A firm that leases gantry loaders and feed units to machine shops needs an AC servo motor with a holding brake, a brushless tachometer and an add-on encoder. The units run two shifts, come back dirty and go out again within days. Fitters unplug the motors often. The encoder suffers most, so it must be changeable with the motor still bolted to the machine. Vertical axes must stay up when the power fails. The motors stand in coolant mist at up to 40 °C, with no cooling air.

Machines, cables and cabinets exist already. The motor needs a 110 j6 pilot and four M10 bolts on a 165 mm circle, put in from the motor's side. The shaft end is 24 k6 x 50, with an 8 x 7 x 40 key and an M8 centre thread. The M44 power plug's cable runs along the motor from the machine. Two 12-pin M23 signal cables must not be interchangeable. The amplifier expects three rotor position signals, 3 V per 1,000 rpm, 2,500 encoder lines and a winding temperature contact.

The maker is a motor works with machining, grinding, stamping, winding, sheet-metal and paint shops. It buys forgings, castings, extrusions, mouldings, rubber, boards and standard parts.

| Need | Target |
|---|---|
| Torque, standstill / peak | 19.5 / 58 N m |
| Speed | 3,000 rpm |
| Supply | 300 V DC, 35 A, 110 A briefly |
| Brake | holds 19.5 N m unpowered; releases at 24 V, 1 A at most |
| Belt pull at mid shaft end | 730 N for 20,000 h |
| Flange | 140 mm square |
| Length behind mounting face | 570 mm at most |
| Height overall | 230 mm at most |
| Mass | 28 kg at most |
| Sealing | IP65 |
| Volume | 3,000 a year |
| Works cost | 1,400 euros at most |

The designer's answer:

**What the shaft must carry**

Three cases size the motor: 19.5 N m at standstill in still air, 58 N m for a moment, and a belt pull of 730 N acting 25 mm in front of the mounting face. The brake case is milder, but it has to work without power.

**Torque within 570 mm and 35 A**

I choose a six-pole rotor with surface magnets in an 18-slot stator, 76 bore and 204 long. The shear stress in the gap is 2 × 19.5 / (π × 0.076² × 0.204) = 10.5 kPa, modest enough to try without a fan.

The magnets are samarium-cobalt, 4 mm thick, with 1.12 T remanence. Across 1.5 mm of glue, bandage and air they give at best 1.12 × 4 / 5.5 = 0.81 T. Two phases in series put 108 conductors in that field, so 35 A gives 108 × 0.81 × 0.203 × 0.038 × 35 = 23.6 N m. The target needs 83% of this; the rest covers slot mouths, curvature, magnet stagger and warm magnets.

Ferrite would be cheaper, but at about 0.4 T the stack would grow 2.8 times, to some 570 mm, and the motor to over 900 mm. Samarium-cobalt costs more than neodymium, but it keeps its field better beside a winding whose thermal switches open at 140 °C.

The 36 magnets sit in six rows, each turned a sixth of a slot pitch from the last to reduce cogging. At 3,000 rpm each 35 g magnet pulls outward with 0.035 × 0.0345 × 314² = 119 N. Glue holds it, and a 0.7 mm glass bandage backs the glue. The running gap is 0.75 mm.

The two rotor cores grip the shaft only at their outer ends, over 20 mm each. Between these seats they are bored out to 47, and the shaft is necked to 30. Solid, they would take the motor to 28.8 kg. The 9 mm wall that is left carries half a pole's flux at 0.81 × 16.6 / 9 = 1.5 T.

**Getting the heat out, and keeping the grip**

Each phase has 17.9 m of 4.91 mm² copper, about 0.088 Ω hot. Two phases at 35 A lose 2 × 0.088 × 35² ≈ 216 W. That heat must cross into the body, so the stator is shrunk straight into it.

A stack of 168 mm would need eleven turns of thinner wire instead of nine, and would lose 290 W. At 12 W/m²K its 0.2 m² of skin alone would run 290 / (0.2 × 12) ≈ 120 K above 40 °C, past the switches' 140 °C. This decides for the longer stack.

An iron body would expand with the stator, but it would weigh about 13.5 kg against 5.1 kg in aluminium and take the motor over 28 kg. With aluminium the fit has to outlast warming. The interference is 0.2 mm; with the skin at 130 °C, 110 K above the workshop, 11 × 10⁻⁶ × 122 × 110 = 0.15 mm of it goes. That leaves 0.05 mm, but nothing with the smallest sheets of their ±0.055 mm band, even before the bore's own tolerance. There a 4 mm pin must hold the stator: 58 N m puts 58 / 0.061 = 951 N on it, or 76 MPa of shear. The axis reverses, and the pin's fatigue isn't worked out; the sheets need a closer band, or the fit more interference.

The body is a 6063 extrusion, sawn and bored. A casting would need its own mould and a long core; the cost aim decides for the extrusion. Its hollowed corners let the M10 bolts in from behind the flange.

**A brake gap of 0.3 mm in a warm motor**

The bought brake holds 22 N m by permanent magnets and releases at 24 V, 0.9 A. It sits behind the front bearing, which is locked both ways. If the rear bearing were locked instead, 110 K would move the gap by 11 × 10⁻⁶ × 293 × 110 = 0.35 mm. Brake and locked bearing could both go to the rear, but then the drive end would wander. The rear bearing therefore floats against a wave washer. A shim sets the gap.

The price is that the brake's leads must pass the stator. They run in an epoxy-glass duct in one of the stack's outer notches.

The front bearing is a 6206. Its load is 730 × 374.5 / 330.5 = 827 N, and its fatigue life (19.5 / 0.827)³ million turns, about 73,000 h at full speed. The rear 6205 sees 97 N from the belt.

The shaft is C45. Where the drive keyway leaves 20 mm, 58 N m gives 16 × 58,000 / (π × 20³) = 37 MPa of shear. The key's side carries 4,830 N on 3 × 32 mm, or 50 MPa. With the belt's 23 MPa of bending, and both stresses doubled for the keyway's notch, the shaft sees 136 MPa; normalised C45 yields at 305 MPa.

**Feedback that can be changed on site**

The tachometer sits inside the rear shield's neck. Three Hall sensors stand 40° apart, which is 120 electrical degrees with three pole pairs.

An encoder fixed directly to the shaft's tail would be shorter. It would also take every shock, and the shaft's end can shift against the housing by 11 × 10⁻⁶ × 451 × 110 = 0.55 mm. So the encoder stands on rubber in its own adapter, driven through a plug-in jaw coupling, whose tight elastic spider leaves no backlash.

A bellows coupling would have to be unclamped first, with the shaft turned until the screw faced a hole. On a vertical axis that means releasing the brake, and turning can lift the axis off its prop. The jaws part at any angle, with the brake on. The adapter's 12 mm spigot enters the drum 4 mm before they meet. A plugged hole lets a key reach the clamp screw of the encoder's half on the bench, where its shaft turns freely.

**Coolant, cables and earth**

The shields, drum and adapter close on 2 mm O-rings squeezed by 0.4 mm. Flat gaskets seal the cover and connectors, and an FKM lip seals the shaft.

An upright power socket with its plug would pass 230 mm. The socket therefore points forward from a housing on top, and a sloping lid behind it opens the way to its contacts. The encoder socket's pins are turned 20° from its key, so the signal cables cannot be swapped. Paint insulates the shells, so the earth lugs sit on bare spot faces, and serrated washers bond the connector's pieces.

**Which shell gets which casting**

The flange shield, rear shield and connector base have thick sections and suit gravity dies in A356. The drum, adapter, cover, connector housing and lid have walls mostly of 2 to 5 mm and are pressure die-cast in A380. At 3,000 a year this spares most of the milling; mainly seats, holes, threads and joints are cut. Draft is about 1 to 3° on most outer walls. One gasket pattern serves both faces of the connector base. Brake, encoder, coupling, bearings and sockets are bought.

**Closing it up, and opening it again**

The wound stator goes into the heated body. The rotor takes the flange shield on the bench, where the brake's gap is open to a gauge. This drive end is guided in between centres, because the magnets pull sideways. The brake is plugged in 60 mm before closing, and its leads are drawn back through the duct. Then come the rear shield, power connector, tachometer, drum, the shaft's half of the coupling with its spider, the adapter with the encoder and the other half, and the cover.

To change the encoder, a fitter takes off the cover, pulls the plug, removes four M5 screws and draws off the adapter with the encoder and its half of the coupling. The screws clamp the drum too, so it has to be kept on its spigot meanwhile. Before the new encoder goes on, its jaws are turned by hand to face the gaps in the spider.

**Check against the brief**

- Standstill torque: to be tested, for temperature. The body has only about 0.22 m² of skin for 216 W from the winding and 24 × 0.9 ≈ 22 W from the released brake. Without help from the machine's plate it runs 238 / (0.22 × 12) ≈ 90 K above 40 °C, a skin of 130 °C; whether the winding inside stays under the switches' 140 °C is for the test to show. The smallest sheets have lost their grip by then and pass their heat less well. The brake's plug is good for 125 °C and the tachometer's for 105 °C, so the test must watch both, and at that skin both need hotter-rated types. Before release I must work out what the buyer's plate carries off; if too little, the body needs wider and deeper grooves, placed clear of the shields' screws, whose threads now end 1.65 mm under a groove. This is the main risk.
- Peak torque: to be tested. The same 83% at 110 A gives 61 N m, before saturation. The 6 mm teeth already carry 0.81 × 13.3 / 6 = 1.8 T, so its effect has to be calculated first.
- Speed and supply: back EMF of 19.5 / 35 × 314 = 175 V leaves 125 V of the bus; to be tested at full load.
- Brake: met cold by its rating, 22 N m and 0.9 A; its hot torque is still to be confirmed. Its key carries 1,470 N, or 20 MPa. Its magnets weaken with heat and the margin is 13%, so the order demands 19.5 N m at 120 °C and release at 1 A at most. The skin may run at 130 °C, so the maker must confirm both for that heat too. This may take a larger brake.
- Belt pull: fatigue life met, about 73,000 h against 20,000 h; grease life to be tested. It halves for every 15 K above about 70 °C, so at 130 °C the bearings need high-temperature grease and FKM seals, and a life sum for them.
- Mounting and shaft end: met, flange 140 mm square. Cables: open until the buyer says whether the existing encoder cable is coded 20°. The pilot may leave the lathe 0.001 mm smaller than j6 allows, so every pilot is gauged, and those under 109.991 mm are rejected.
- Feedback: 2,500 lines, three position signals and the temperature contact are provided; the tachometer's 3 V per 1,000 rpm is to be tested.
- Length: met, 552 mm. Height: met, 205 mm.
- Mass: 27.5 kg as the sum of the pieces, and about 0.3 kg more by estimate for leads, resin and paint; to be weighed. That leaves only 0.2 kg for a larger brake.
- IP65: to be tested. The flat gaskets are NBR, good for about 100 °C; for a 130 °C skin they and the O-rings must be FKM.
- Encoder change in place: met by the layout, on a level axis and on a vertical one. The encoder pulls off at any angle of the shaft, with the brake on and a vertical axis propped.
- Volume: the casting dies, stamping dies and extrusion suit 3,000 a year.
- Cost: not costed; 1,400 euros must be checked before release. The extruded body, cast shells, shared gasket and bought units serve it; the magnets work against it.

One trade-off remains: a failed brake means drawing the rotor.

The model below has the 22 N m brake; a larger one isn't drawn. I hold back its release for the brake's hot torque and the other open points above; gauging the pilots need not delay it.

design.py (build123d, millimetres) builds the pieces and their assembly, and ends with product, the parts list, where each made piece names the folder of its shop programs. Its other words: bodies: what moves as one, the first standing still; joins: how the copies of a body hold; joints: a tree, each at 0 in the pose drawn; after: joints that move first; stops: copies that meet at the end of a range; cables: drawn only; order: each copy with the way it comes from, and how far; show: about six seconds of the product at work; stands: false if it is held, hung or bolted down; mounted: what a wall, door or bench holds; part_of: the larger machine; in_place: wound, tied or threaded where it sits; yearly: how many are made in a year; spec: the ratings, loads, sizes and flows of such a product; drives: what moves each axis; tools: tool points with their payload; tolerances: datums, sizes and fits that matter, by piece. Part 1 of 3:

FILE: design.py
"""AC servo motor, 140 flange, 19.5 N m, with holding brake, brushless tachometer and add-on encoder.

The shaft lies along y with the flange face at y = 0. A station is a distance behind that face, and a clock angle runs from the top toward +x.
Pieces on the shaft's axis are drawn with z toward the rear and y up; the power connector's pieces are drawn upright, with y toward the front.
"""

import math

from build123d import *


FRAME = 140
AXIS_HEIGHT = FRAME / 2
PRESS, SHRINK_FIT = 0.04, 0.2  # interference on the rotor's seat, and of the body on the stator, of which 110 K of warming takes 0.15
SLIP = 0.08  # play of a spigot in its register
SHIELD_FIT = 0.01  # play of the two shields in the body, whose spigots centre the rotor in the stator
GLUE = 0.05  # bond line
LEAD = 0.5  # lead-in chamfer
CLEAR = {2.5: 2.7, 3: 3.4, 4: 4.5, 5: 5.5, 6: 6.6, 10: 11}
PITCH = {2.5: 0.45, 3: 0.5, 4: 0.7, 5: 0.8, 6: 1, 8: 1.25}
CAST_DRAFT = 1.5
DIE_DRAFT = 1
O_RING_CORD, O_GROOVE_W, O_GROOVE_DEEP = 2, 2.7, 1.6
GASKET_T, GASKET_SET = 1, 0.8  # free and squeezed

# Flange shield: a 110 j6 pilot, and four M10 bolts on a 165 circle
FLANGE_T, FLANGE_CORNER = 16, 12
PILOT_D, PILOT_H, PILOT_BAND = 110, 3.5, (-0.01, 0.013)  # j6, with 0.001 more on the loose side, the closest that the lathe holds
PILOT_RECESS_D, PILOT_RECESS_DEEP = 100, 4.5  # its floor lies behind the shaft's shoulder, so that a hub on that shoulder runs free (IEC 60072)
MOUNT_PCD, MOUNT_BOLT, MOUNT_CHAMFER_D = 165, 10, 13
SEAL_OD, SEAL_W, SEAL_BACK_D = 47, 7, 44  # DIN 3760 seal 30 x 47 x 7
SEAL_AT = PILOT_RECESS_DEEP - PILOT_H
FRONT_BEARING, FRONT_BEARING_AT = (30, 62, 16), 11  # 6206, locked
SHIM_T, SHAFT_SHIM, BORE_SHIM = 0.5, (30, 42), (50, 62)  # DIN 988, picked in steps of 0.1: one sets the brake's gap, two take up the bearing's end play
SHIM_PLAY = 0.2  # a shim's bore is D12 and its outside d12
BORE_CLIP_GROOVE_D, BORE_CLIP_GROOVE_W, BORE_CLIP_T = 65, 2.15, 2  # DIN 472 62 x 2
FLANGE_WEB, FLANGE_HUB_D, FLANGE_HUB_END, FLANGE_RIB_T, FLANGE_BOSS_D = 8, 74, 33, 5, 13
REGISTER_D, SPIGOT_L, SPIGOT_BORE, SPIGOT_GROOVE_AT = 124, 7, 115, 2
TIE_PCD, TIE_CLOCKS, TIE_SCREW, TIE_SCREW_L = 144, (60, 120, 240, 300), 6, 20
TIE_SINK_D, TIE_SINK_DEEP, TIE_THREAD_DEEP = 11, 9, 14
DOWEL_CLOCK, DOWEL_D, DOWEL_L, DOWEL_IN_SHIELD, DOWEL_PLAY = 210, 4, 10, 4, 0.2  # it only clocks a shield, which its spigot centres

# Body
BODY_L = 340
BAND_W, GROOVE_W, GROOVE_PITCH, GROOVE_DEEP, GROOVES = 57, 4.2, 6, 3, 3
FIN_R, SCALLOP_R = 0.5, 11
LOBE = BAND_W / 2 + GROOVES * GROOVE_PITCH  # half the width of a face
BODY_BORE, REGISTER_DEEP = 120, 8
LEAD_HOLE_W, LEAD_HOLE_L, LEAD_HOLE_R, LEAD_HOLE_AT = 28, 20, 5, 335
GROMMET_WALL, GROMMET_L, GROMMET_LIP = 1, 10, 1.2
STATOR_PIN_AT, STATOR_PIN_SUNK = 298, 2.5  # a dowel under the connector backs up the shrink fit
EARTH_AT, EARTH_SCREW, EARTH_SCREW_L, EARTH_SPOT_D, SPOT_DEEP = 311, 5, 12, 11, 0.3  # the earth lug's spot face is left bare
PLATE_L, PLATE_W, PLATE_T, PLATE_CORNER, PLATE_AT = 80, 50, 0.5, 3, 75  # nameplate
BODY_END = FLANGE_T + BODY_L

# Stator: 18 slots, six poles, nine coils of nine turns in star
STATOR_OD, STATOR_BORE, STACK_AT, STACK_L, SHEET_T = 122, 76, 102, 204, 0.5
STATOR_BAND = (-0.055, 0.055)  # on the sheets' outside, for the shrink fit
SLOTS, TOOTH_W, SLOT_FROM, SLOT_TO, SLOT_MOUTH, SLOT_TIP_R, SLOT_ROOT_R = 18, 6, 40, 52, 2.6, 1, 3
NOTCHES, NOTCH_W, NOTCH_DEEP, NOTCH_R = 6, 6, 3.6, 1  # five take a weld seam, and one the duct for the brake's leads
DUCT_CLOCK, DUCT_W, DUCT_H, DUCT_WALL, DUCT_AT, DUCT_END = 70, 5.4, 2.4, 0.3, 46, 321  # it reaches past the brake's armature
LINER_T, LINER_OVER = 0.25, 3
COILS, BUNDLE_D = SLOTS // 2, 8.8
END_TURN = [(45, -30, 3.5), (45, -30, 13), (39, 0, 50), (74, 16, -1), (46.5, 30, 24), (46.5, 30, 3.5)]  # control points: radius, angle, height
CREST_R, CREST_LAG, CREST_H = 46.3, 1.7, 27  # the top of an end turn
SEPARATOR_SPAN = (0.5, 0.94)  # the part of an end turn that crosses the next phase
SWITCH_D, SWITCH_T, SWITCH_COILS = 9, 4, (5, 6, 7)  # a thermal switch on one coil of each phase
STACK_END = STACK_AT + STACK_L
STATOR_SEAT_D = STATOR_OD - SHRINK_FIT
DUCT_R = STATOR_OD / 2 - NOTCH_DEEP + GLUE + DUCT_H / 2

# Rotor
CORE_D, CORE_BORE, CORES = 65, 35, 2
CORE_SEAT_L, CORE_RELIEF_D, CORE_NECK_D = 20, 47, 30  # each core grips the shaft at its outer end only; the room between saves 1.3 kg
POLES, MAGNET_ROWS, MAGNET_T, MAGNET_ARC, MAGNET_PLAY = 6, 6, 4, 52, 0.2
BANDAGE_T = 0.7
RING_D, RING_T = 72, 8
CORE_L, MAGNET_PITCH = STACK_L / CORES, STACK_L / MAGNET_ROWS
MAGNET_L = MAGNET_PITCH - MAGNET_PLAY
MAGNET_STEP = 360 / SLOTS / MAGNET_ROWS  # the rows are staggered by one slot in all, against cogging
MAGNET_OUTSIDE = CORE_D / 2 + GLUE + MAGNET_T

# Permanent-magnet brake
BRAKE_D, BRAKE_BORE, BRAKE_L, BRAKE_SPIGOT = 90, 50, 23, 2
BRAKE_COIL = (64, 82, 1.5)  # bore, outside, and how far it lies back between the poles
BRAKE_PCD, BRAKE_SCREW, BRAKE_SCREW_L, BRAKE_SINK_D, BRAKE_SINK_AT = 78, 5, 35, 10, 7.5
ARMATURE_T, BRAKE_GAP, BRAKE_PIN_PCD, BRAKE_PIN_D = 6, 0.3, 62, 5
BRAKE_HUB_D, BRAKE_DISC_D, BRAKE_HUB_END, BRAKE_HUB_FIT = 46, 76, 68, 0.02  # the hub is warmed and goes on tight
BRAKE_SOCKET_CLOCK, BRAKE_SOCKET_AT, BRAKE_SOCKET_SUNK, BRAKE_SOCKET = 20, 41, 1, (16, 9, 6)  # on a flat of the magnet's rim, next to the duct's mouth: length, width, height
PLUG_NOSE, PLUG_GRIP_L, PLUG_PLAY, LATCH_W, LATCH_T, LATCH_BARB = (8, 6.6, 3.6), 7, 0.1, 3, 0.8, 0.6
ARMATURE_AT = FLANGE_HUB_END + BRAKE_L
FRONT_BEARING_END = FRONT_BEARING_AT + FRONT_BEARING[2]
BRAKE_HUB_AT = FRONT_BEARING_END + SHIM_T

# Rear shield
SHIELD_T, SHIELD_NOTCH, SHIELD_CORNER, SHIELD_EDGE = 7, 5.5, 2, 1.5
NECK_D, NECK_ROOT_D, NECK_END, NECK_FILLET = 130, 132, 46, 2
NECK_SPIGOT_L, NECK_BORE, NECK_FLOOR, NECK_GROOVE_AT = 6, 117, 12, 1.5
PAD_CLOCK, PAD_W, PAD_H, PAD_END, PAD_CAST_H, PAD_EDGE = 22.5, 30, 67.2, 41, 68.8, 1.2
FEEDBACK_AT = 382
REAR_BEARING, REAR_BEARING_AT, FLOAT_FIT = (25, 52, 15), 342, 0.02  # 6205, floating in an H7 seat
WAVE_OD, WAVE_ID, WAVE_T, WAVE_HIGH, WAVE_PRESS = 51.6, 43.5, 0.6, 2.4, 0.15  # fitted height, and how far its crests press in
SHIELD_HUB_D, SHIELD_HUB_L, SHIELD_WEB_AT, SHIELD_HOLE, TACHO_SEAT = 64, 15, 3, 39, 10
LID_PCD, LID_SCREW, LID_SCREW_L = 106, 5, 55
LID_BOSS_D, LID_BOSS_END, LID_THREAD_DEEP = 10, 48, 13

# Tachometer and rotor position sensors
TACHO_OD, TACHO_BORE, TACHO_SHEETS, TACHO_STACK_AT = 62, 40, 20, 373
TACHO_SLOT_AT, TACHO_SLOT_L, TACHO_SLOT_W, TACHO_MOUTH = 23.5, 5, 4, 1.5
TACHO_TURNS_FROM, TACHO_TURNS_TO, TACHO_TURNS_H = 21, 28.5, 5
TACHO_LINER_T, TACHO_LINER_OVER = 0.15, 1
NOSE_CLOCK, NOSE_W, NOSE_H = 270, 3, 1.5  # a nose on each sheet, in a keyway of the carrier, puts a slot under each Hall sensor
CARRIER_D, CARRIER_L, CARRIER_BORE, CARRIER_FLANGE_D, CARRIER_FLANGE_T = 74, 23, 59, 90, 3
TIMING_PCD, TIMING_CLOCKS, TIMING_ARC, TIMING_SCREW, TIMING_SCREW_L = 82, (60, 180, 300), 20, 3, 10
BOARD_D, BOARD_BORE, BOARD_T, BOARD_PCD, BOARD_CLOCKS = 74, 42, 1.6, 68, (90, 210, 330)
BOARD_SCREW, BOARD_SCREW_L, BOARD_THREAD_DEEP, SPACER_D, SPACER_L = 2.5, 10, 6.5, 5, 3
PLUG_AT, PLUG_L, PLUG_W, PLUG_H = 31, 20, 3.7, 8  # Molex Micro-Latch, nine ways
TACHO_PADS_AT, TACHO_PADS_CLOCKS = 26, (136, 145, 154, 163)  # U, V, W and the star point; each phase is wound in the slots under its Hall sensor
HALL_AT, HALL_CLOCKS = 23.5, (230, 310, 270)  # U, V and W, 120 electrical degrees apart, each in line with a coil of its phase
HUB_BORE, HUB_L, HUB_COLLAR_D, HUB_COLLAR_L = 17, 40, 35, 10
TACHO_MAGNET, SENSOR_MAGNET, SENSOR_MAGNET_AT = (31, 39, 12), (27, 39, 7), 394  # bore, outside, length
CARRIER_AT = BODY_END + TACHO_SEAT
BOARD_AT = CARRIER_AT + CARRIER_L + SPACER_L
TACHO_L = TACHO_SHEETS * SHEET_T

# Drum
DRUM_L, DRUM_LIP_L, DRUM_STEP_END, DRUM_D, DRUM_END_D, DRUM_EDGE = 41, 5.5, 8.5, 127.5, 126.5, 1.5
DRUM_WALL, DRUM_FLOOR, DRUM_HOLE, DRUM_SEAL_D = 3, 5, 94, 117
DRUM_AT = BODY_END + NECK_END

# Encoder adapter
ADAPTER_L, ADAPTER_DISC_D, ADAPTER_DISC_T, ADAPTER_ROOT_D, ADAPTER_END_D, ADAPTER_BAND_L = 45, 122, 4, 97, 93, 6.5
GUSSETS, GUSSET_REACH, FLUTE_D, FLUTE_END_D = 12, 55.5, 11, 13.8
KEY_HOLE_AT, KEY_HOLE_CLOCK, KEY_PLUG, KEY_PLUG_L, KEY_THREAD_DEEP = 42, 5, 4, 5, 7.5
ADAPTER_SPIGOT_L = 12  # it pilots the adapter 4 before the coupling's jaws meet
ADAPTER_BORE, ADAPTER_END_BORE, ADAPTER_FLOOR = 87, 85, 4
ADAPTER_NOSE_D, ADAPTER_NOSE_BORE, ADAPTER_WEB, ADAPTER_HOLE = 62, 56, 3, 24
ADAPTER_BOSS_D, ADAPTER_BOSS_L, COVER_THREAD_DEEP, KEY_RIB_W, KEY_RIB_H = 8, 8.5, 8.5, 7, 2.5
ADAPTER_AT = DRUM_AT + DRUM_L

# Ribbed cover, drawn with its pad on top
COVER_L, COVER_RIM_D, COVER_RIM_T, COVER_ROOT_D, COVER_END_D, COVER_EDGE = 63, 92, 5, 66, 60, 2.5
COVER_LIP_W, COVER_LIP_H, COVER_PAD_CORNER = 1.8, 1.5, 3
COVER_WALL, COVER_REGISTER_DEEP = 2.4, 3
SOCKET_RIB_W, SOCKET_RIB_H, SOCKET_RIB_AT = 6.6, 22.4, 37.2  # two ribs inside keep the socket's threads blind
COVER_CLOCK, COVER_PAD_W, COVER_PAD_H, COVER_PAD_CAST_H, COVER_SOCKET_AT = -15, 26, 31.5, 33.2, 49.5
RIB_STEP, RIB_T, RIB_FLARE, RIB_REACH, RIB_END, SHORT_RIB_END = 15, 1.5, 4, 45, 60, 34
COVER_PCD, COVER_CLOCKS, COVER_SCREW, COVER_SCREW_L = 78, (45, 75, 165, 195, 285, 315), 4, 14
LONG_RIBS = [angle for angle in range(2 * RIB_STEP, 360 - RIB_STEP, RIB_STEP) if angle not in COVER_CLOCKS]
COVER_AT = ADAPTER_AT + ADAPTER_L + GASKET_SET

# Encoder, 58 synchro flange: 50 pilot, three M4 on a 42 circle, 6 shaft
ENCODER_D, ENCODER_PILOT_D, ENCODER_PILOT_H, ENCODER_CAN_D, ENCODER_L = 58, 50, 3, 50, 32
ENCODER_SHAFT_D, ENCODER_SHAFT_L, ENCODER_PCD, ENCODER_CLOCKS = 6, 12, 42, (60, 180, 300)
ENCODER_SCREW, ENCODER_SCREW_L, ENCODER_OUTLET = 4, 14, 8
DAMPER_D, DAMPER_T, DAMPER_SET, DAMPER_LIP, DAMPER_BUSH_D, SLEEVE_D, DAMPER_WASHER_D = 55, 2.4, 2, 2.5, 9, 6, 12
COUPLING_D, COUPLING_L, COUPLING_HUB_L = 20, 30, 10
JAW_L, SPIDER_T, SPIDER_LEG_W = 9, 8, 6  # the jaws part at any angle, and the rear half comes off with the encoder
COUPLING_SCREW, COUPLING_SCREW_L, CLAMP_OFFSET, CLAMP_SEAT, CLAMP_SINK_D, CLAMP_SLIT, CLAMP_L = 2.5, 8, 6, 2.5, 4.8, 0.8, 8  # a slit hub at each end, which grips its shaft at any angle
ENCODER_AT = ADAPTER_AT + ADAPTER_L + ADAPTER_WEB + DAMPER_SET
COUPLING_AT = ADAPTER_AT + KEY_HOLE_AT + COUPLING_HUB_L / 2 - COUPLING_L
SLEEVE_L = ADAPTER_WEB + 2 * DAMPER_SET

# Shaft: drive end 24 k6 x 50 with a DIN 332 M8 centre thread and a DIN 6885 key
DRIVE_D, DRIVE_L, CENTRE_THREAD, CENTRE_THREAD_DEEP = 24, 50, 8, 19
DRIVE_BAND = (0.002, 0.015)  # k6
K_FIT, FREE_FIT = 0.01, 0.04  # oversize of a k seat, undersize of a slip seat
COLLAR_D, REAR_SHOULDER_D, TAIL_D, TIP_D = 40, 31, 12, 8
NUT_THREAD, NUT_PITCH, NUT_T, NUT_H, NUT_AF, RELIEF_D, RELIEF_W = 16, 1.5, 14.8, 19.6, 24, 13.6, 3  # ISO 10511, self-locking
FRONT_CLIP = dict(groove=28.6, slot=1.6, t=1.5, lug=5, b=3.5)  # DIN 471 30 x 1.5
REAR_CLIP = dict(groove=23.9, slot=1.3, t=1.2, lug=4.4, b=3)  # DIN 471 25 x 1.2
FRONT_CLIP_AT = FRONT_BEARING_AT - SHIM_T - FRONT_CLIP["t"]
HUB_AT = REAR_BEARING_AT + 20
NUT_AT = HUB_AT + HUB_L
SHAFT_END = COUPLING_AT + COUPLING_HUB_L
SHAFT_STEPS = [  # diameter, station at which it ends
    (DRIVE_D + K_FIT, 0),
    (FRONT_BEARING[0] - FREE_FIT, FRONT_CLIP_AT),
    (FRONT_BEARING[0] + K_FIT, BRAKE_HUB_END),
    (COLLAR_D, STACK_AT - RING_T),
    (CORE_BORE + PRESS, STACK_END + RING_T + 2),
    (REAR_SHOULDER_D, REAR_BEARING_AT),
    (REAR_BEARING[0] + K_FIT, HUB_AT),
    (HUB_BORE - FREE_FIT, NUT_AT - RELIEF_W),
    (NUT_THREAD, NUT_AT + NUT_H + 2.4),
    (TAIL_D, COUPLING_AT),
    (TIP_D - FREE_FIT, SHAFT_END),
]
SHAFT_GROOVES = [  # diameter, station, width
    (FRONT_CLIP["groove"], FRONT_CLIP_AT, FRONT_CLIP["slot"]),
    (REAR_CLIP["groove"], REAR_BEARING_AT + REAR_BEARING[2], REAR_CLIP["slot"]),
    (RELIEF_D, NUT_AT - RELIEF_W, RELIEF_W),
    (CORE_NECK_D, STACK_AT + CORE_SEAT_L, STACK_L - 2 * CORE_SEAT_L),
]
DRIVE_KEY = dict(w=8, h=7, length=40, at=-DRIVE_L / 2, floor=DRIVE_D / 2 - 4)
BRAKE_KEY = dict(w=8, h=7, length=32, at=49, floor=FRONT_BEARING[0] / 2 - 4)
TACHO_KEY = dict(w=5, h=5, length=20, at=HUB_AT + 18, floor=HUB_BORE / 2 - 3)
KEY_PLAY, KEY_GRIP = 0.3, 0.03  # over a key in its hub; undersize of a P9 keyway

# Power connector
CONNECTOR_AT, BASE_W, BASE_T, BASE_CORNER = 326.5, 70, 10, 1.5
BASE_WINDOW_W, BASE_WINDOW_L, BASE_WINDOW_R = 32, 42, 5
BASE_SCREWS, BASE_SCREW, BASE_SCREW_L, BASE_SINK_D, BASE_SINK_DEEP, BASE_THREAD_DEEP = (47, 28), 4, 12, 9, 5, 7
FOOT_W, FOOT_T, FOOT_CORNER, FOOT_SCREWS, FOOT_SCREW, FOOT_SCREW_L = 68, 4.5, 3, 58, 4, 14
HOUSING_W, HOUSING_H, HOUSING_BACK, HOUSING_FRONT, HOUSING_LEAN, HOUSING_EDGE, HOUSING_BLEND = 51.5, 53, 27, 25.5, 9, 4, 1
HOUSING_WAIST_W, HOUSING_FACE_W, HOUSING_FACE_AT, HOUSING_FACE_T, DIMPLE_D, DIMPLE_AT = 46, 49, 33, 4.5, 6, 19
HOUSING_BEVEL, BRIDGE_W, BRIDGE_END, FOOT_EDGE, HOOD_FLUTE_D = 2, 10, 32, 0.8, 8.8
HOUSING_WALL, HOUSING_THROAT_W, HOUSING_BOSS_D, HOUSING_BOSS_L = 3.5, 28, 6.5, 9
BOND_AT, BOND_Z, BOND_SPOT_D, BOND_SCREW, BOND_SCREW_L, BOND_THREAD_DEEP = (-17, -14), 11, 9, 4, 10, 8.6  # the housing's own earth screw, on a bare spot face
BOND_BOSS_D, BOND_WEB, BOND_CORE_D, BOND_CORE_DEEP = 8, 3, 3, 10
SLOPE, SLOPE_Y, SLOPE_Z = 42, -4.4, 35.2  # the lid's seat: its angle, and its middle
HOOD_PLATE_L, HOOD_PLATE_W, HOOD_PLATE_T, HOOD_CORNER, HOOD_W, HOOD_H, HOOD_EDGE = 49.5, 50, 2.5, 5, 33, 17, 1.5
HOOD_WALL, HATCH_W, HATCH_L, HATCH_R = 2.2, 27, 32, 5
HOOD_SCREWS, HOOD_SCREW, HOOD_SCREW_L, HOOD_THREAD_DEEP = 41, 3, 8, 5.5
POWER_W, POWER_FLANGE_T, POWER_THREAD_D, POWER_THREAD_PITCH, POWER_L = 47, 7, 44, 1.5, 25
POWER_Z, POWER_SCREWS, POWER_SCREW, POWER_SCREW_L, POWER_SINK, POWER_SINK_D = 28, 36, 3, 10, 3.6, 6.5
POWER_HOLE, POWER_TAIL, POWER_PIN_CIRCLE, POWER_THREAD_DEEP = 31, 6, 18, 6.5
LUG_W, LUG_T, LUG_REACH, LUG_BARREL_D, LUG_H = 10, 1, 9, 6.5, 14
BOND_LUG_W, BOND_LUG_L, BOND_BARREL_D, BOND_BARREL_L = 8, 13, 5.6, 7
BASE_Z = FRAME + GASKET_SET
HOUSING_Z = BASE_Z + BASE_T + GASKET_SET

# Signal sockets: M23 x 1, 25 square flange, four holes on a 19.8 square
SIGNAL_W, SIGNAL_FLANGE_T, SIGNAL_SCREWS, SIGNAL_SCREW, SIGNAL_SCREW_L = 25, 2.5, 19.8, 2.5, 8
SIGNAL_NECK_D, SIGNAL_NECK_H, SIGNAL_SHELL_D, SIGNAL_THREAD_D, SIGNAL_THREAD_AT, SIGNAL_H = 19, 7, 21.5, 23, 12.5, 22
SIGNAL_HOLE, SIGNAL_TAIL, SIGNAL_THREAD_DEEP = 17, 4, 5.5
ENCODER_CODING = 20  # the encoder socket's pins are turned from its key, so that neither cable fits the other socket

LOCK_WASHER_D, LOCK_WASHER_T = {3: 5.6, 4: 7, 5: 8.8, 6: 9.9}, {3: 1, 4: 1.2, 5: 1.6, 6: 1.6}  # DIN 7980
CONTACT_WASHER = {3: (3.2, 6, 0.4), 4: (4.3, 8, 0.5), 5: (5.3, 10, 0.6)}  # DIN 6798 A, which bites through paint and oxide: bore, outside, thickness
SEAL_WASHER_T, TIMING_WASHER_T, DAMPER_WASHER_T = 1, 0.5, 1
UP = (Align.CENTER, Align.CENTER, Align.MIN)
DOWN = (Align.CENTER, Align.CENTER, Align.MAX)


def tan(degrees):
    return math.tan(math.radians(degrees))


def clock(radius, angle):
    return radius * math.sin(math.radians(angle)), radius * math.cos(math.radians(angle))


def on_circle(pcd, angles):
    return [clock(pcd / 2, angle) for angle in angles]


def corners(width, length):
    return [(x * width / 2, y * length / 2) for x, y in ((1, 1), (-1, 1), (-1, -1), (1, -1))]


def pad_plane(angle, height, z):
    """A face that looks outward at a clock angle, with its y toward the front."""
    return Plane((*clock(height, angle), z), x_dir=(*clock(1, angle + 90), 0), z_dir=(*clock(1, angle), 0))


def outline(points, plane=Plane.XY):
    """A closed outline through (x, y) or (x, y, corner radius)."""
    with BuildSketch() as sketch:
        Polygon(*[p[:2] for p in points], align=None)
        for radius in sorted({p[2] for p in points if len(p) == 3}):
            places = [p[:2] for p in points if p[2:] == (radius,)]
            fillet([v for v in sketch.vertices() if any(math.dist((v.X, v.Y), p) < 1e-6 for p in places)], radius)
    return plane * sketch.sketch


def half_section(*points):
    return outline(points, Plane.XZ)


def ring_section(bore, outside, length, lead=LEAD):
    a, b = bore / 2, outside / 2
    return half_section((a + lead, 0), (b - lead, 0), (b, lead), (b, length - lead), (b - lead, length), (a + lead, length), (a, length - lead), (a, lead))


def spigot(d, root, length, play=SLIP):
    """Outline of a spigot from its root to its tip; a negative length points to the front."""
    r = (d - play) / 2
    return [(r, root), (r, root + length - math.copysign(LEAD, length)), (r - LEAD, root + length)]


def sealed_spigot(d, root, length, groove_at, play):
    """The same with an O-ring groove."""
    (r, _), *tip = spigot(d, root, length, play)
    floor, a, b = d / 2 - O_GROOVE_DEEP, root + math.copysign(groove_at, length), root + math.copysign(groove_at + O_GROOVE_W, length)
    return [(r, root), (r, a), (floor, a), (floor, b), (r, b), *tip]


def tap_drill_depth(size, depth):
    return depth + 2.5 * PITCH[size]


def tapped_hole(size, depth):
    """The room of a blind thread, from z = 0 down, with the tap drill's end."""
    r, deep = (size - PITCH[size]) / 2, tap_drill_depth(size, depth)
    with BuildPart() as hole:
        revolve(half_section((0, 0), (size / 2, 0), (size / 2, -depth), (r, -depth), (r, -deep), (0, -deep - r * tan(20))), Axis.Z)
    return hole.part


def rib(start, end, r2):
    """A rib in the YZ plane. Its crest runs from one (radius, z) to another, and it thickens inward to the radius r2, which gives it draft."""
    (r0, z0), (r1, z1), t = start, end, RIB_T
    root = t + 2 * (r0 - r2) * tan(RIB_FLARE)
    with BuildPart() as blade:
        with BuildSketch(Plane.XY.offset(z0)):
            Polygon((t / 2, r0), (-t / 2, r0), (-root / 2, r2), (root / 2, r2), align=None)
        extrude(amount=math.hypot(r1 - r0, z1 - z0), dir=(0, r1 - r0, z1 - z0))
        with Locations((0, r2, z0)):
            Box(2 * root, r0, z1 - z0, align=(Align.CENTER, Align.MIN, Align.MIN), mode=Mode.INTERSECT)
    return blade.part


def quarters(points):
    """Four copies of a run of outline points, each a quarter turn on."""
    return [(x * c - y * s, x * s + y * c, *r) for c, s in ((1, 0), (0, 1), (-1, 0), (0, -1)) for x, y, *r in points]


def body_outline():
    face, floor = FRAME / 2, FRAME / 2 - GROOVE_DEEP
    side = []
    for k in range(GROOVES):
        a = BAND_W / 2 + k * GROOVE_PITCH
        side += [(face, a, FIN_R), (floor, a, FIN_R), (floor, a + GROOVE_W, FIN_R), (face, a + GROOVE_W, FIN_R)]
    side.append((face, LOBE, FIN_R))
    return quarters(side + [(LOBE, LOBE, SCALLOP_R)] + [(y, x, r) for x, y, r in reversed(side)])


def shield_outline():
    face, step = FRAME / 2, FRAME / 2 - SHIELD_NOTCH
    lower = [(LOBE, -face, SHIELD_CORNER), (LOBE, -LOBE, SCALLOP_R), (face, -LOBE, SHIELD_CORNER), (face, LOBE, SHIELD_CORNER), (LOBE, LOBE, SCALLOP_R)]
    right = lower + [(LOBE, step, SHIELD_CORNER), (LOBE - SHIELD_NOTCH, step, 1), (LOBE - SHIELD_NOTCH, face, SHIELD_CORNER)]
    return right + [(-x, y, r) for x, y, r in reversed(right)]


def slot_outline(inset=0):
    half = lambda x: x * tan(180 / SLOTS) - (TOOTH_W / 2 + inset) / math.cos(math.pi / SLOTS)
    tip, root = SLOT_FROM + inset, SLOT_TO - inset
    return [(tip, -half(tip), SLOT_TIP_R - inset), (root, -half(root), SLOT_ROOT_R - inset), (root, half(root), SLOT_ROOT_R - inset), (tip, half(tip), SLOT_TIP_R - inset)]


TIE_HOLES = on_circle(TIE_PCD, TIE_CLOCKS)
DOWEL_HOLE = clock(TIE_PCD / 2, DOWEL_CLOCK)
DIAGONALS = (45, 135, 225, 315)
MOUNT_HOLES, BRAKE_HOLES, LID_HOLES = (on_circle(pcd, DIAGONALS) for pcd in (MOUNT_PCD, BRAKE_PCD, LID_PCD))
TIMING_HOLES = on_circle(TIMING_PCD, TIMING_CLOCKS)
BOARD_HOLES = on_circle(BOARD_PCD, BOARD_CLOCKS)
ENCODER_HOLES = on_circle(ENCODER_PCD, ENCODER_CLOCKS)
COVER_HOLES = on_circle(COVER_PCD, COVER_CLOCKS)
ADAPTER_HOLES = on_circle(COVER_PCD, [angle + COVER_CLOCK for angle in COVER_CLOCKS])
BASE_HOLES, FOOT_HOLES = corners(*BASE_SCREWS), corners(FOOT_SCREWS, FOOT_SCREWS)
SIGNAL_HOLES, POWER_HOLES = corners(SIGNAL_SCREWS, SIGNAL_SCREWS), corners(POWER_SCREWS, POWER_SCREWS)
HOOD_HOLES = [(side * HOOD_SCREWS / 2, 0) for side in (1, -1)]
FEEDBACK_PAD = pad_plane(PAD_CLOCK, PAD_H, FEEDBACK_AT - BODY_END)
ENCODER_PAD = pad_plane(0, COVER_PAD_H, COVER_SOCKET_AT)
HOOD_SEAT = Plane(Location((0, SLOPE_Y, SLOPE_Z), (SLOPE, 0, 0)))
KEY_HOLE = pad_plane(KEY_HOLE_CLOCK, ADAPTER_END_D / 2, KEY_HOLE_AT).location * Pos(X=-CLAMP_OFFSET)
BRAKE_SOCKET_SEAT = pad_plane(BRAKE_SOCKET_CLOCK, BRAKE_D / 2 - BRAKE_SOCKET_SUNK, BRAKE_SOCKET_AT - FLANGE_HUB_END)
BOND_SEAT = Location((*BOND_AT, BOND_Z), (0, 180, 0))
POWER_FACE = Plane((0, HOUSING_FACE_AT, POWER_Z), x_dir=(1, 0, 0), z_dir=(0, 1, 0))


def flange_casting():
    """The flange shield as it leaves the die, less its machining stock."""
    hub, wall, top = FLANGE_HUB_D / 2, SPIGOT_BORE / 2, FLANGE_T + SPIGOT_L
    hub_foot, wall_foot = hub + (FLANGE_HUB_END - FLANGE_WEB) * tan(2), wall - (top - FLANGE_WEB) * tan(2)
    with BuildPart() as casting:
        with BuildSketch(Plane.XY.offset(FLANGE_T).reverse()):
            RectangleRounded(FRAME, FRAME, FLANGE_CORNER)
        extrude(amount=FLANGE_T, taper=CAST_DRAFT)
        Cylinder(PILOT_D / 2, PILOT_H, align=DOWN)
        Cylinder(REGISTER_D / 2, top, align=UP)
        Cylinder(hub_foot, FLANGE_HUB_END, align=UP)
        revolve(half_section((hub, FLANGE_HUB_END), (hub_foot, FLANGE_WEB, 3), (wall_foot, FLANGE_WEB, 3), (wall, top), (wall, FLANGE_HUB_END)), Axis.Z, mode=Mode.SUBTRACT)
        with BuildSketch(Plane.XY.offset(FLANGE_WEB)):
            with PolarLocations((hub + wall) / 2, 8):
                Rectangle(wall - hub + 2, FLANGE_RIB_T)
        extrude(amount=FLANGE_T - FLANGE_WEB, taper=2)
        with Locations(*[(x, y, FLANGE_WEB) for x, y in BRAKE_HOLES]):
            Cone(FLANGE_BOSS_D / 2 + 1, FLANGE_BOSS_D / 2, FLANGE_HUB_END - FLANGE_WEB, align=UP)
    return casting.part


def flange_bore():
    """Outline of the flange shield's bore, from the hub's end to the pilot's face."""
    seat, clip = FRONT_BEARING[1] / 2, FRONT_BEARING_END + SHIM_T + BORE_CLIP_T - BORE_CLIP_GROOVE_W
    rear = [(seat + LEAD, FLANGE_HUB_END), (seat, FLANGE_HUB_END - LEAD), (seat, FRONT_BEARING_AT), (SEAL_BACK_D / 2, FRONT_BEARING_AT)]
    front = [(SEAL_BACK_D / 2, SEAL_AT + SEAL_W), (SEAL_OD / 2, SEAL_AT + SEAL_W), (SEAL_OD / 2, SEAL_AT + 1.5), (SEAL_OD / 2 + LEAD, SEAL_AT), (PILOT_RECESS_D / 2, SEAL_AT), (PILOT_RECESS_D / 2, -PILOT_H)]
    return rear, front, (BORE_CLIP_GROOVE_D, clip, BORE_CLIP_GROOVE_W)


def make_flange_shield():
    rear, front, (groove_d, groove_at, groove_w) = flange_bore()
    with BuildPart() as flange:
        add(flange_casting())
        revolve(half_section((0, FLANGE_HUB_END), *rear, *front, (0, -PILOT_H)), Axis.Z, mode=Mode.SUBTRACT)
        with Locations((0, 0, groove_at)):
            Cylinder(groove_d / 2, groove_w, align=UP, mode=Mode.SUBTRACT)
        revolve(half_section(*sealed_spigot(REGISTER_D, FLANGE_T, SPIGOT_L, SPIGOT_GROOVE_AT, SHIELD_FIT), (FRAME, FLANGE_T + SPIGOT_L), (FRAME, FLANGE_T)), Axis.Z, mode=Mode.SUBTRACT)
        chamfer(flange.faces().sort_by(Axis.Z)[0].outer_wire().edges(), LEAD)
        with Locations(*[(x, y, FLANGE_T) for x, y in MOUNT_HOLES]):
            CounterSinkHole(CLEAR[MOUNT_BOLT] / 2, MOUNT_CHAMFER_D / 2, FRAME, 90)
        with Locations(*[Location((x, y, 0), (180, 0, 0)) for x, y in TIE_HOLES]):
            CounterBoreHole(CLEAR[TIE_SCREW] / 2, TIE_SINK_D / 2, TIE_SINK_DEEP)
        with Locations(*[Location((x, y, -PILOT_H), (180, 0, 0)) for x, y in BRAKE_HOLES]):
            CounterBoreHole(CLEAR[BRAKE_SCREW] / 2, BRAKE_SINK_D / 2, PILOT_H + BRAKE_SINK_AT)
        with Locations((*DOWEL_HOLE, FLANGE_T)):
            Hole((DOWEL_D + DOWEL_PLAY) / 2, DOWEL_IN_SHIELD + 1)
    return flange.part


def body_bore():
    """Outlines of the body's front register, and of its rear register and stator seat."""
    register, seat = REGISTER_D / 2, STATOR_SEAT_D / 2
    front = [(register + 0.4, 0), (register, 1.2), (register, REGISTER_DEEP), (BODY_BORE / 2, REGISTER_DEEP)]
    mouth = STACK_END - FLANGE_T + 1
    rear = [(register + 0.4, BODY_L), (register, BODY_L - 1.2), (register, mouth + 3), (seat, mouth), (seat, STACK_AT - FLANGE_T), (BODY_BORE / 2, STACK_AT - FLANGE_T)]
    return front, rear


def make_body():
    front, rear = body_bore()
    top = lambda at: pad_plane(0, FRAME / 2, at - FLANGE_T)
    with BuildPart() as body:
        extrude(outline(body_outline()), BODY_L, dir=(0, 0, 1))
        revolve(half_section((0, 0), *front, *reversed(rear), (0, BODY_L)), Axis.Z, mode=Mode.SUBTRACT)
        with Locations(*[Location((x, y, z), (turn, 0, 0)) for x, y in TIE_HOLES for z, turn in ((0, 180), (BODY_L, 0))]):
            add(tapped_hole(TIE_SCREW, TIE_THREAD_DEEP), mode=Mode.SUBTRACT)
        with Locations((*DOWEL_HOLE, 0), (*DOWEL_HOLE, BODY_L)):
            Cylinder(DOWEL_D / 2, 2 * (DOWEL_L - DOWEL_IN_SHIELD + 1), mode=Mode.SUBTRACT)
        with BuildSketch(top(LEAD_HOLE_AT)):
            RectangleRounded(LEAD_HOLE_W, LEAD_HOLE_L, LEAD_HOLE_R)
        extrude(amount=-FRAME / 4, mode=Mode.SUBTRACT)
        with Locations(top(EARTH_AT)):
            CounterBoreHole(EARTH_SCREW / 2, EARTH_SPOT_D / 2, SPOT_DEEP, FRAME / 4)
        with Locations(top(STATOR_PIN_AT)):
            Hole(DOWEL_D / 2, FRAME / 4)
        with Locations(top(CONNECTOR_AT)), Locations(*BASE_HOLES):
            add(tapped_hole(BASE_SCREW, BASE_THREAD_DEEP), mode=Mode.SUBTRACT)
    return body.part


def make_lead_grommet():
    with BuildPart() as grommet:
        for grow, height in ((GROMMET_LIP, GASKET_T), (-GLUE, -GROMMET_L)):
            with BuildSketch():
                RectangleRounded(LEAD_HOLE_W + 2 * grow, LEAD_HOLE_L + 2 * grow, LEAD_HOLE_R + grow)
                RectangleRounded(LEAD_HOLE_W - 2 * GROMMET_WALL, LEAD_HOLE_L - 2 * GROMMET_WALL, LEAD_HOLE_R - GROMMET_WALL, mode=Mode.SUBTRACT)
            extrude(amount=height)
    return grommet.part


def make_nameplate():
    with BuildPart() as plate:
        with BuildSketch():
            RectangleRounded(PLATE_W, PLATE_L, PLATE_CORNER)
        extrude(amount=PLATE_T)
    return plate.part


def stator_section():
    with BuildSketch() as section:
        Circle(STATOR_OD / 2)
        Circle(STATOR_BORE / 2, mode=Mode.SUBTRACT)
        with PolarLocations(0, SLOTS, 90):
            add(outline(slot_outline()), mode=Mode.SUBTRACT)
        with PolarLocations(SLOT_FROM, SLOTS, 90):
            Rectangle(SLOT_FROM - STATOR_BORE / 2 + 4, SLOT_MOUTH, mode=Mode.SUBTRACT)
        with PolarLocations(STATOR_OD / 2, NOTCHES, 90 - DUCT_CLOCK):
            RectangleRounded(2 * NOTCH_DEEP, NOTCH_W, NOTCH_R, mode=Mode.SUBTRACT)
    return section.sketch


def make_stator_lamination():
    with BuildPart() as sheet:
        extrude(stator_section(), SHEET_T)
    return sheet.part


def make_stator_stack():
    with BuildPart() as stack:  # the 406 sheets between the two end sheets as one solid
        extrude(stator_section(), STACK_L - 2 * SHEET_T)
        with Locations(pad_plane(0, FRAME / 2, STATOR_PIN_AT - STACK_AT - SHEET_T)):
            Hole(DOWEL_D / 2, STATOR_PIN_SUNK + DOWEL_L + 0.5)
    return stack.part


def make_slot_liner():
    with BuildPart() as liner:  # a folded liner and the wedge that closes it as one tube
        with BuildSketch(Plane.XY.offset(-LINER_OVER)):
            add(outline(slot_outline(GLUE / 2)))
            add(outline(slot_outline(GLUE / 2 + LINER_T)), mode=Mode.SUBTRACT)
        extrude(amount=STACK_L + 2 * LINER_OVER)
    return liner.part


def make_lead_duct():
    with BuildPart() as duct:
        with BuildSketch():
            SlotOverall(DUCT_W, DUCT_H)
            SlotOverall(DUCT_W - 2 * DUCT_WALL, DUCT_H - 2 * DUCT_WALL, mode=Mode.SUBTRACT)
        extrude(amount=DUCT_END - DUCT_AT)
    return duct.part


def end_turn_points(end=1):
    """Control points of a coil's rear end turn, or with -1 of its front one."""
    return [(r * math.cos(math.radians(a)), r * math.sin(math.radians(a)), end * (STACK_L / 2 + h)) for r, a, h in END_TURN]


def make_stator_coil():
    """One coil, drawn about the middle of the stack: two slot sides three slots apart, and an end turn at each end."""
    path = end_turn_points()
    with BuildPart() as coil:  # the wires as one solid bundle
        with BuildLine() as turn:
            Bezier(*path)
        with BuildSketch(Plane(path[0])):
            Circle(BUNDLE_D / 2)
        sweep(path=turn.line)
        mirror(about=Plane.XY)
        with BuildSketch():
            with PolarLocations(0, 2, -180 / POLES, 360 / POLES, endpoint=True):
                add(outline(slot_outline(GLUE + LINER_T)))
        extrude(amount=STACK_L / 2 + LINER_OVER + 1, both=True)
    return coil.part


def make_phase_separator(end):
    """Paper folded round an end turn where it crosses the coil of the next phase."""
    path = Edge.make_bezier(*end_turn_points(end)).trim(*SEPARATOR_SPAN)
    with BuildPart() as separator:  # drawn as a tube, without its overlap
        with BuildSketch(Plane(path @ 0, z_dir=path % 0)):
            Circle((BUNDLE_D + GLUE) / 2 + LINER_T)
            Circle((BUNDLE_D + GLUE) / 2, mode=Mode.SUBTRACT)
        sweep(path=path)
    return separator.part


def make_thermal_switch():
    with BuildPart() as switch:
        Cylinder(SWITCH_D / 2, SWITCH_T, align=UP)
        fillet(switch.edges().filter_by(GeomType.CIRCLE), 1)
    return switch.part


def shaft_outline():
    """The shaft's turned outline from the drive end, with a lead-in on each step."""
    points, start, before = [], -DRIVE_L, 0
    for (d, end), (after, _) in zip(SHAFT_STEPS, SHAFT_STEPS[1:] + [(0, 0)]):
        points += [(d / 2 - LEAD, start), (d / 2, start + LEAD)] if d - before > 2 * LEAD else [(d / 2, start)]
        points += [(d / 2, end - LEAD), (d / 2 - LEAD, end)] if d - after > 2 * LEAD else [(d / 2, end)]
        start, before = end, d
    return points


def make_shaft():
    with BuildPart() as shaft:
        revolve(half_section((0, -DRIVE_L), *shaft_outline(), (0, SHAFT_END)), Axis.Z)
        for d, at, width in SHAFT_GROOVES:
            revolve(half_section((d / 2, at), (COLLAR_D, at), (COLLAR_D, at + width), (d / 2, at + width)), Axis.Z, mode=Mode.SUBTRACT)
        with Locations(Location((0, 0, -DRIVE_L), (180, 0, 0))):
            add(tapped_hole(CENTRE_THREAD, CENTRE_THREAD_DEEP), mode=Mode.SUBTRACT)
        for key in (DRIVE_KEY, BRAKE_KEY, TACHO_KEY):
            with BuildSketch(pad_plane(0, key["floor"], key["at"])):
                SlotOverall(key["length"], key["w"] - KEY_GRIP, rotation=90)
            extrude(amount=key["h"], mode=Mode.SUBTRACT)
    return shaft.part


def make_rotor_core():
    with BuildPart() as core:
        revolve(ring_section(CORE_BORE, CORE_D, CORE_L), Axis.Z)
        with Locations((0, 0, CORE_SEAT_L)):
            Cylinder(CORE_RELIEF_D / 2, CORE_L, align=UP, mode=Mode.SUBTRACT)
    return core.part


def make_balance_ring():
    with BuildPart() as ring:
        revolve(ring_section(CORE_BORE, RING_D, RING_T), Axis.Z)
    return ring.part


def make_rotor_magnet():
    with BuildPart() as magnet:
        with BuildSketch(Plane.XZ):
            with Locations((MAGNET_OUTSIDE, 0)):
                Rectangle(MAGNET_T, MAGNET_L, align=(Align.MAX, Align.MIN))
        revolve(axis=Axis.Z, revolution_arc=MAGNET_ARC)
    return magnet.part


def make_sleeve(bore, outside, length):
    with BuildPart() as sleeve:
        Cylinder(outside / 2, length, align=UP)
        Hole(bore / 2)
    return sleeve.part


def make_lock_washer(size):
    return make_sleeve(size + 0.1, LOCK_WASHER_D[size], LOCK_WASHER_T[size])  # pressed flat and without its split


def make_contact_washer(size):
    return make_sleeve(*CONTACT_WASHER[size])  # pressed flat and without its teeth


def make_shim(bore, outside):
    return make_sleeve(bore + SHIM_PLAY, outside - SHIM_PLAY, SHIM_T)


def make_bandage():
    return make_sleeve(2 * MAGNET_OUTSIDE, 2 * (MAGNET_OUTSIDE + BANDAGE_T), STACK_L)


def make_brake_magnet():
    with BuildPart() as magnet:
        revolve(half_section((BRAKE_BORE / 2, -BRAKE_SPIGOT), *reversed(spigot(FRONT_BEARING[1], 0, -BRAKE_SPIGOT)), (BRAKE_D / 2, 0), (BRAKE_D / 2, BRAKE_L), (BRAKE_BORE / 2, BRAKE_L)), Axis.Z)
        with BuildSketch(Plane.XY.offset(BRAKE_L)):
            Circle(BRAKE_COIL[1] / 2)
            Circle(BRAKE_COIL[0] / 2, mode=Mode.SUBTRACT)
        extrude(amount=-BRAKE_COIL[2], mode=Mode.SUBTRACT)
        with Locations(BRAKE_SOCKET_SEAT):
            Box(BRAKE_D / 2, BRAKE_SOCKET[1] + 1, 2 * BRAKE_SOCKET_SUNK, align=UP, mode=Mode.SUBTRACT)
        with Locations(*[Location((x, y, 0), (180, 0, 0)) for x, y in BRAKE_HOLES]):
            add(tapped_hole(BRAKE_SCREW, 10), mode=Mode.SUBTRACT)
    return magnet.part


def plug_nose(play):
    """The brake plug's nose across x, with one corner cut off as its key."""
    a, b, z = PLUG_NOSE[1] / 2 + play, PLUG_NOSE[2] / 2 + play, BRAKE_SOCKET[2] / 2
    return outline([(-a, z - b), (a - 1.2, z - b), (a, z - b + 1.2), (a, z + b), (-a, z + b)], Plane.YZ.offset(BRAKE_SOCKET[0] / 2))


def make_brake_socket():
    length, _, height = BRAKE_SOCKET
    catch = length / 2 - 3
    with BuildPart() as socket:
        Box(*BRAKE_SOCKET, align=UP)
        extrude(plug_nose(PLUG_PLAY), PLUG_NOSE[0] + PLUG_PLAY, dir=(-1, 0, 0), mode=Mode.SUBTRACT)
        extrude(outline([(catch, height), (catch + 2.5, height), (catch + 0.5, height + LATCH_BARB), (catch, height + LATCH_BARB)], Plane.XZ), LATCH_W / 2, both=True)
    return socket.part


def make_brake_plug():
    length, width, height = BRAKE_SOCKET
    face, barb, under = length / 2, length / 2 - 3 - PLUG_PLAY, height + LATCH_BARB + PLUG_PLAY
    back, top = face + PLUG_GRIP_L, under + LATCH_T
    latch = [(back, height - 1), (back, top), (barb - 2, top), (barb - 2, under), (barb - 0.5, under - LATCH_BARB), (barb, under - LATCH_BARB), (barb, under), (back - 1.5, under), (back - 1.5, height - 1)]
    with BuildPart() as plug:
        with Locations((face, 0, height / 2)):
            Box(PLUG_GRIP_L, width - 1, height - 1, align=(Align.MIN, Align.CENTER, Align.CENTER))
        extrude(plug_nose(0), PLUG_NOSE[0], dir=(-1, 0, 0))
        extrude(outline(latch, Plane.XZ), LATCH_W / 2, both=True)
    return plug.part


def make_brake_armature():
    with BuildPart() as armature:
        Cylinder(BRAKE_D / 2, ARMATURE_T, align=UP)
        Hole(BRAKE_BORE / 2)
        with PolarLocations(BRAKE_PIN_PCD / 2, 3, 30):
            Hole(BRAKE_PIN_D / 2 + GLUE)
    return armature.part

def make_brake_hub():
    length, disc = BRAKE_HUB_END - BRAKE_HUB_AT, ARMATURE_AT + ARMATURE_T + BRAKE_GAP - BRAKE_HUB_AT
    bore, neck = (FRONT_BEARING[0] + K_FIT - BRAKE_HUB_FIT) / 2, BRAKE_HUB_D / 2
    with BuildPart() as hub:
        revolve(half_section((bore, 0), (neck - 1, 0), (neck, 1), (neck, disc), (BRAKE_DISC_D / 2, disc), (BRAKE_DISC_D / 2, length), (bore + LEAD, length), (bore, length - LEAD)), Axis.Z)
        with Locations((0, 0, disc)), PolarLocations(BRAKE_PIN_PCD / 2, 3, 30):
            Cylinder(BRAKE_PIN_D / 2, ARMATURE_T - 1, align=DOWN)  # the rivets of the armature's flat spring
        Box(BRAKE_KEY["w"], BRAKE_KEY["floor"] + BRAKE_KEY["h"] + KEY_PLAY, length, align=(Align.CENTER, Align.MIN, Align.MIN), mode=Mode.SUBTRACT)
    return hub.part


def socket_pad(width, height, start, end, corner, draft):
    """A drafted pad along z, from the axis out to a height, with its edges rounded. The width is that of its end."""
    with BuildPart() as pad:
        with BuildSketch(Plane.XY.offset(start)):
            with Locations((0, height)):
                RectangleRounded(width + 2 * (end - start) * tan(draft), height, corner, align=(Align.CENTER, Align.MAX))
        extrude(amount=end - start, taper=draft)
        fillet(pad.faces().sort_by(Axis.Z)[-1].edges(), PAD_EDGE)
    return pad.part


def shield_casting():
    """The rear shield as it leaves the die, less its machining stock."""
    hub, wall, neck, top = SHIELD_HUB_D / 2, SPIGOT_BORE / 2, NECK_BORE / 2, NECK_END + NECK_SPIGOT_L
    foot, pad = NECK_ROOT_D / 2 + NECK_FILLET + 0.2, socket_pad(PAD_W, PAD_CAST_H, SHIELD_T - SHIELD_EDGE, PAD_END, SHIELD_CORNER, CAST_DRAFT)
    with BuildPart() as casting:
        extrude(outline(shield_outline()), SHIELD_T, dir=(0, 0, 1), taper=CAST_DRAFT)
        fillet(casting.faces().sort_by(Axis.Z)[-1].edges(), SHIELD_EDGE)
        revolve(half_section((0, SHIELD_T), (foot, SHIELD_T - 1), (foot, SHIELD_T), (NECK_ROOT_D / 2, SHIELD_T, NECK_FILLET),
                             (NECK_D / 2, NECK_END), (REGISTER_D / 2, NECK_END), (REGISTER_D / 2, top), (0, top)), Axis.Z)
        with Locations(Rot(0, 0, PAD_CLOCK), Rot(0, 0, -PAD_CLOCK)):
            add(pad)
        revolve(half_section((0, NECK_FLOOR), (neck - (top - NECK_FLOOR) * tan(CAST_DRAFT), NECK_FLOOR, 3), (neck, top), (0, top)), Axis.Z, mode=Mode.SUBTRACT)
        with BuildSketch(Plane.XY.offset(NECK_FLOOR - 1)):
            half, inner = LID_BOSS_D / 2 + 1.5, (LID_PCD - LID_BOSS_D) / 2 - 1.5
            with PolarLocations(0, 4, DIAGONALS[0]):
                add(outline([(inner, half, half - 1), (inner, -half, half - 1), (neck + 1.5, -half), (neck + 1.5, half)]))
        extrude(amount=LID_BOSS_END - NECK_FLOOR + 1, taper=CAST_DRAFT)
        Cylinder(REGISTER_D / 2, SPIGOT_L, align=DOWN)
        Cylinder(hub + 1, SHIELD_HUB_L, align=DOWN)
        revolve(half_section((hub, -SHIELD_HUB_L), (hub + 0.7, SHIELD_WEB_AT, 3), (wall - 0.4, SHIELD_WEB_AT, 3), (wall, -SPIGOT_L), (wall, -SHIELD_HUB_L)), Axis.Z, mode=Mode.SUBTRACT)
    return casting.part


def shield_bore():
    """Outlines of the rear shield's bearing seat, and of the tachometer's register."""
    seat, floor, register = (REAR_BEARING[1] + FLOAT_FIT) / 2, REAR_BEARING_AT + REAR_BEARING[2] + WAVE_HIGH - BODY_END, CARRIER_FLANGE_D / 2
    front = [(seat + LEAD, -SHIELD_HUB_L), (seat, LEAD - SHIELD_HUB_L), (seat, floor), (SHIELD_HOLE / 2, floor), (SHIELD_HOLE / 2, TACHO_SEAT)]
    rear = [(register + LEAD, NECK_FLOOR), (register, NECK_FLOOR - LEAD), (register, TACHO_SEAT)]
    return front, rear


def make_rear_shield():
    front, rear = shield_bore()
    with BuildPart() as shield:
        add(shield_casting())
        revolve(half_section((0, -SHIELD_HUB_L), *front, *reversed(rear), (0, NECK_FLOOR)), Axis.Z, mode=Mode.SUBTRACT)
        for root, length, groove, play in ((0, -SPIGOT_L, SPIGOT_GROOVE_AT, SHIELD_FIT), (NECK_END, NECK_SPIGOT_L, NECK_GROOVE_AT, SLIP)):
            revolve(half_section(*sealed_spigot(REGISTER_D, root, length, groove, play), (FRAME, root + length), (FRAME, root)), Axis.Z, mode=Mode.SUBTRACT)
        with Locations(*[(x, y, NECK_END) for x, y in TIE_HOLES]):
            CounterBoreHole(CLEAR[TIE_SCREW] / 2, TIE_SINK_D / 2, NECK_END - SHIELD_T + 0.3)
        with Locations(DOWEL_HOLE):
            Hole((DOWEL_D + DOWEL_PLAY) / 2, FRAME)
        with Locations(*[(x, y, LID_BOSS_END) for x, y in LID_HOLES]):
            add(tapped_hole(LID_SCREW, LID_THREAD_DEEP), mode=Mode.SUBTRACT)
        with Locations(*TIMING_HOLES):
            Hole(TIMING_SCREW / 2)
        with Locations(FEEDBACK_PAD):
            Box(2 * PAD_W, 2 * (FEEDBACK_AT - BODY_END - SHIELD_T - 0.5), 5, align=UP, mode=Mode.SUBTRACT)
            Hole(SIGNAL_HOLE / 2, 15)
            with Locations(*SIGNAL_HOLES):
                add(tapped_hole(SIGNAL_SCREW, SIGNAL_THREAD_DEEP), mode=Mode.SUBTRACT)
    return shield.part


def carrier_outlines():
    flange, tube, seat, shoulder = (CARRIER_FLANGE_D - SLIP) / 2, CARRIER_D / 2, TACHO_OD / 2, TACHO_STACK_AT - CARRIER_AT
    outside = [(flange - LEAD, 0), (flange, LEAD), (flange, CARRIER_FLANGE_T), (tube, CARRIER_FLANGE_T), (tube, CARRIER_L)]
    inside = [(seat + LEAD, CARRIER_L), (seat, CARRIER_L - LEAD), (seat, shoulder), (CARRIER_BORE / 2, shoulder), (CARRIER_BORE / 2, 0)]
    return outside, inside


def make_tacho_carrier():
    outside, inside = carrier_outlines()
    with BuildPart() as carrier:
        revolve(half_section(*outside, *inside), Axis.Z)
        with BuildSketch():
            for angle in TIMING_CLOCKS:
                SlotArc(CenterArc((0, 0), TIMING_PCD / 2, 90 - angle - TIMING_ARC / 2, TIMING_ARC), CLEAR[TIMING_SCREW])
        extrude(amount=CARRIER_FLANGE_T, mode=Mode.SUBTRACT)
        with Locations(*[(x, y, CARRIER_L) for x, y in BOARD_HOLES]):
            add(tapped_hole(BOARD_SCREW, BOARD_THREAD_DEEP), mode=Mode.SUBTRACT)
        with Locations(Rot(0, 0, -NOSE_CLOCK)):
            Box(NOSE_W, TACHO_OD / 2 + NOSE_H, CARRIER_L, align=(Align.CENTER, Align.MIN, Align.MIN), mode=Mode.SUBTRACT)
    return carrier.part


def make_tacho_lamination():
    with BuildPart() as sheet:
        with BuildSketch():
            Circle(TACHO_OD / 2 - GLUE)
            with PolarLocations(TACHO_OD / 2 - GLUE, 1, 90 - NOSE_CLOCK):
                RectangleRounded(2 * NOSE_H, NOSE_W - 2 * GLUE, 0.3)
            Circle(TACHO_BORE / 2, mode=Mode.SUBTRACT)
            with PolarLocations(TACHO_SLOT_AT, SLOTS):
                SlotOverall(TACHO_SLOT_L, TACHO_SLOT_W, mode=Mode.SUBTRACT)
                Rectangle(TACHO_SLOT_L, TACHO_MOUTH, align=(Align.MAX, Align.CENTER), mode=Mode.SUBTRACT)
        extrude(amount=SHEET_T)
    return sheet.part


def tacho_slot(inset):
    with BuildSketch() as slot:
        SlotOverall(TACHO_SLOT_L - 2 * inset, TACHO_SLOT_W - 2 * inset)
    return slot.sketch


def make_tacho_liner():
    with BuildPart() as liner:  # folded shut over the wires and drawn as a tube
        with BuildSketch(Plane.XY.offset(-TACHO_LINER_OVER)):
            add(tacho_slot(GLUE / 2))
            add(tacho_slot(GLUE / 2 + TACHO_LINER_T), mode=Mode.SUBTRACT)
        extrude(amount=TACHO_L + 2 * TACHO_LINER_OVER)
    return liner.part


def make_tacho_winding():
    turns, wires = TACHO_LINER_OVER + GLUE + TACHO_TURNS_H / 2, tacho_slot(GLUE + TACHO_LINER_T)
    with BuildPart() as winding:
        with BuildSketch(Plane.XZ):
            with Locations(*[((TACHO_TURNS_FROM + TACHO_TURNS_TO) / 2, z) for z in (-turns, TACHO_L + turns)]):
                RectangleRounded(TACHO_TURNS_TO - TACHO_TURNS_FROM, TACHO_TURNS_H, 2)
        revolve(axis=Axis.Z)
        with BuildSketch(Plane.XY.offset(TACHO_L / 2)):
            with PolarLocations(TACHO_SLOT_AT, SLOTS):
                add(wires)
        extrude(amount=TACHO_L / 2 + turns, both=True)
    return winding.part


def hub_outlines():
    bore, collar, first, second, step = HUB_BORE / 2, HUB_COLLAR_D / 2, TACHO_MAGNET[0] / 2 - GLUE, SENSOR_MAGNET[0] / 2 - GLUE, SENSOR_MAGNET_AT - HUB_AT
    outside = [(collar - LEAD, 0), (collar, LEAD), (collar, HUB_COLLAR_L), (first, HUB_COLLAR_L), (first, step - LEAD), (first - LEAD, step), (second, step), (second, HUB_L - LEAD), (second - LEAD, HUB_L)]
    return outside, [(bore + LEAD, HUB_L), (bore, HUB_L - LEAD), (bore, LEAD), (bore + LEAD, 0)]


def make_tacho_hub():
    outside, inside = hub_outlines()
    with BuildPart() as hub:
        revolve(half_section(*outside, *inside), Axis.Z)
        Box(TACHO_KEY["floor"] + TACHO_KEY["h"] + KEY_PLAY, TACHO_KEY["w"] + FREE_FIT, HUB_L, align=(Align.MIN, Align.CENTER, Align.MIN), mode=Mode.SUBTRACT)
    return hub.part


def make_hall_board():
    with BuildPart() as board:
        with BuildSketch():
            Circle(BOARD_D / 2)
            Circle(BOARD_BORE / 2, mode=Mode.SUBTRACT)
            with Locations(*BOARD_HOLES):
                Circle(CLEAR[BOARD_SCREW] / 2, mode=Mode.SUBTRACT)
        extrude(amount=BOARD_T)
    return board.part
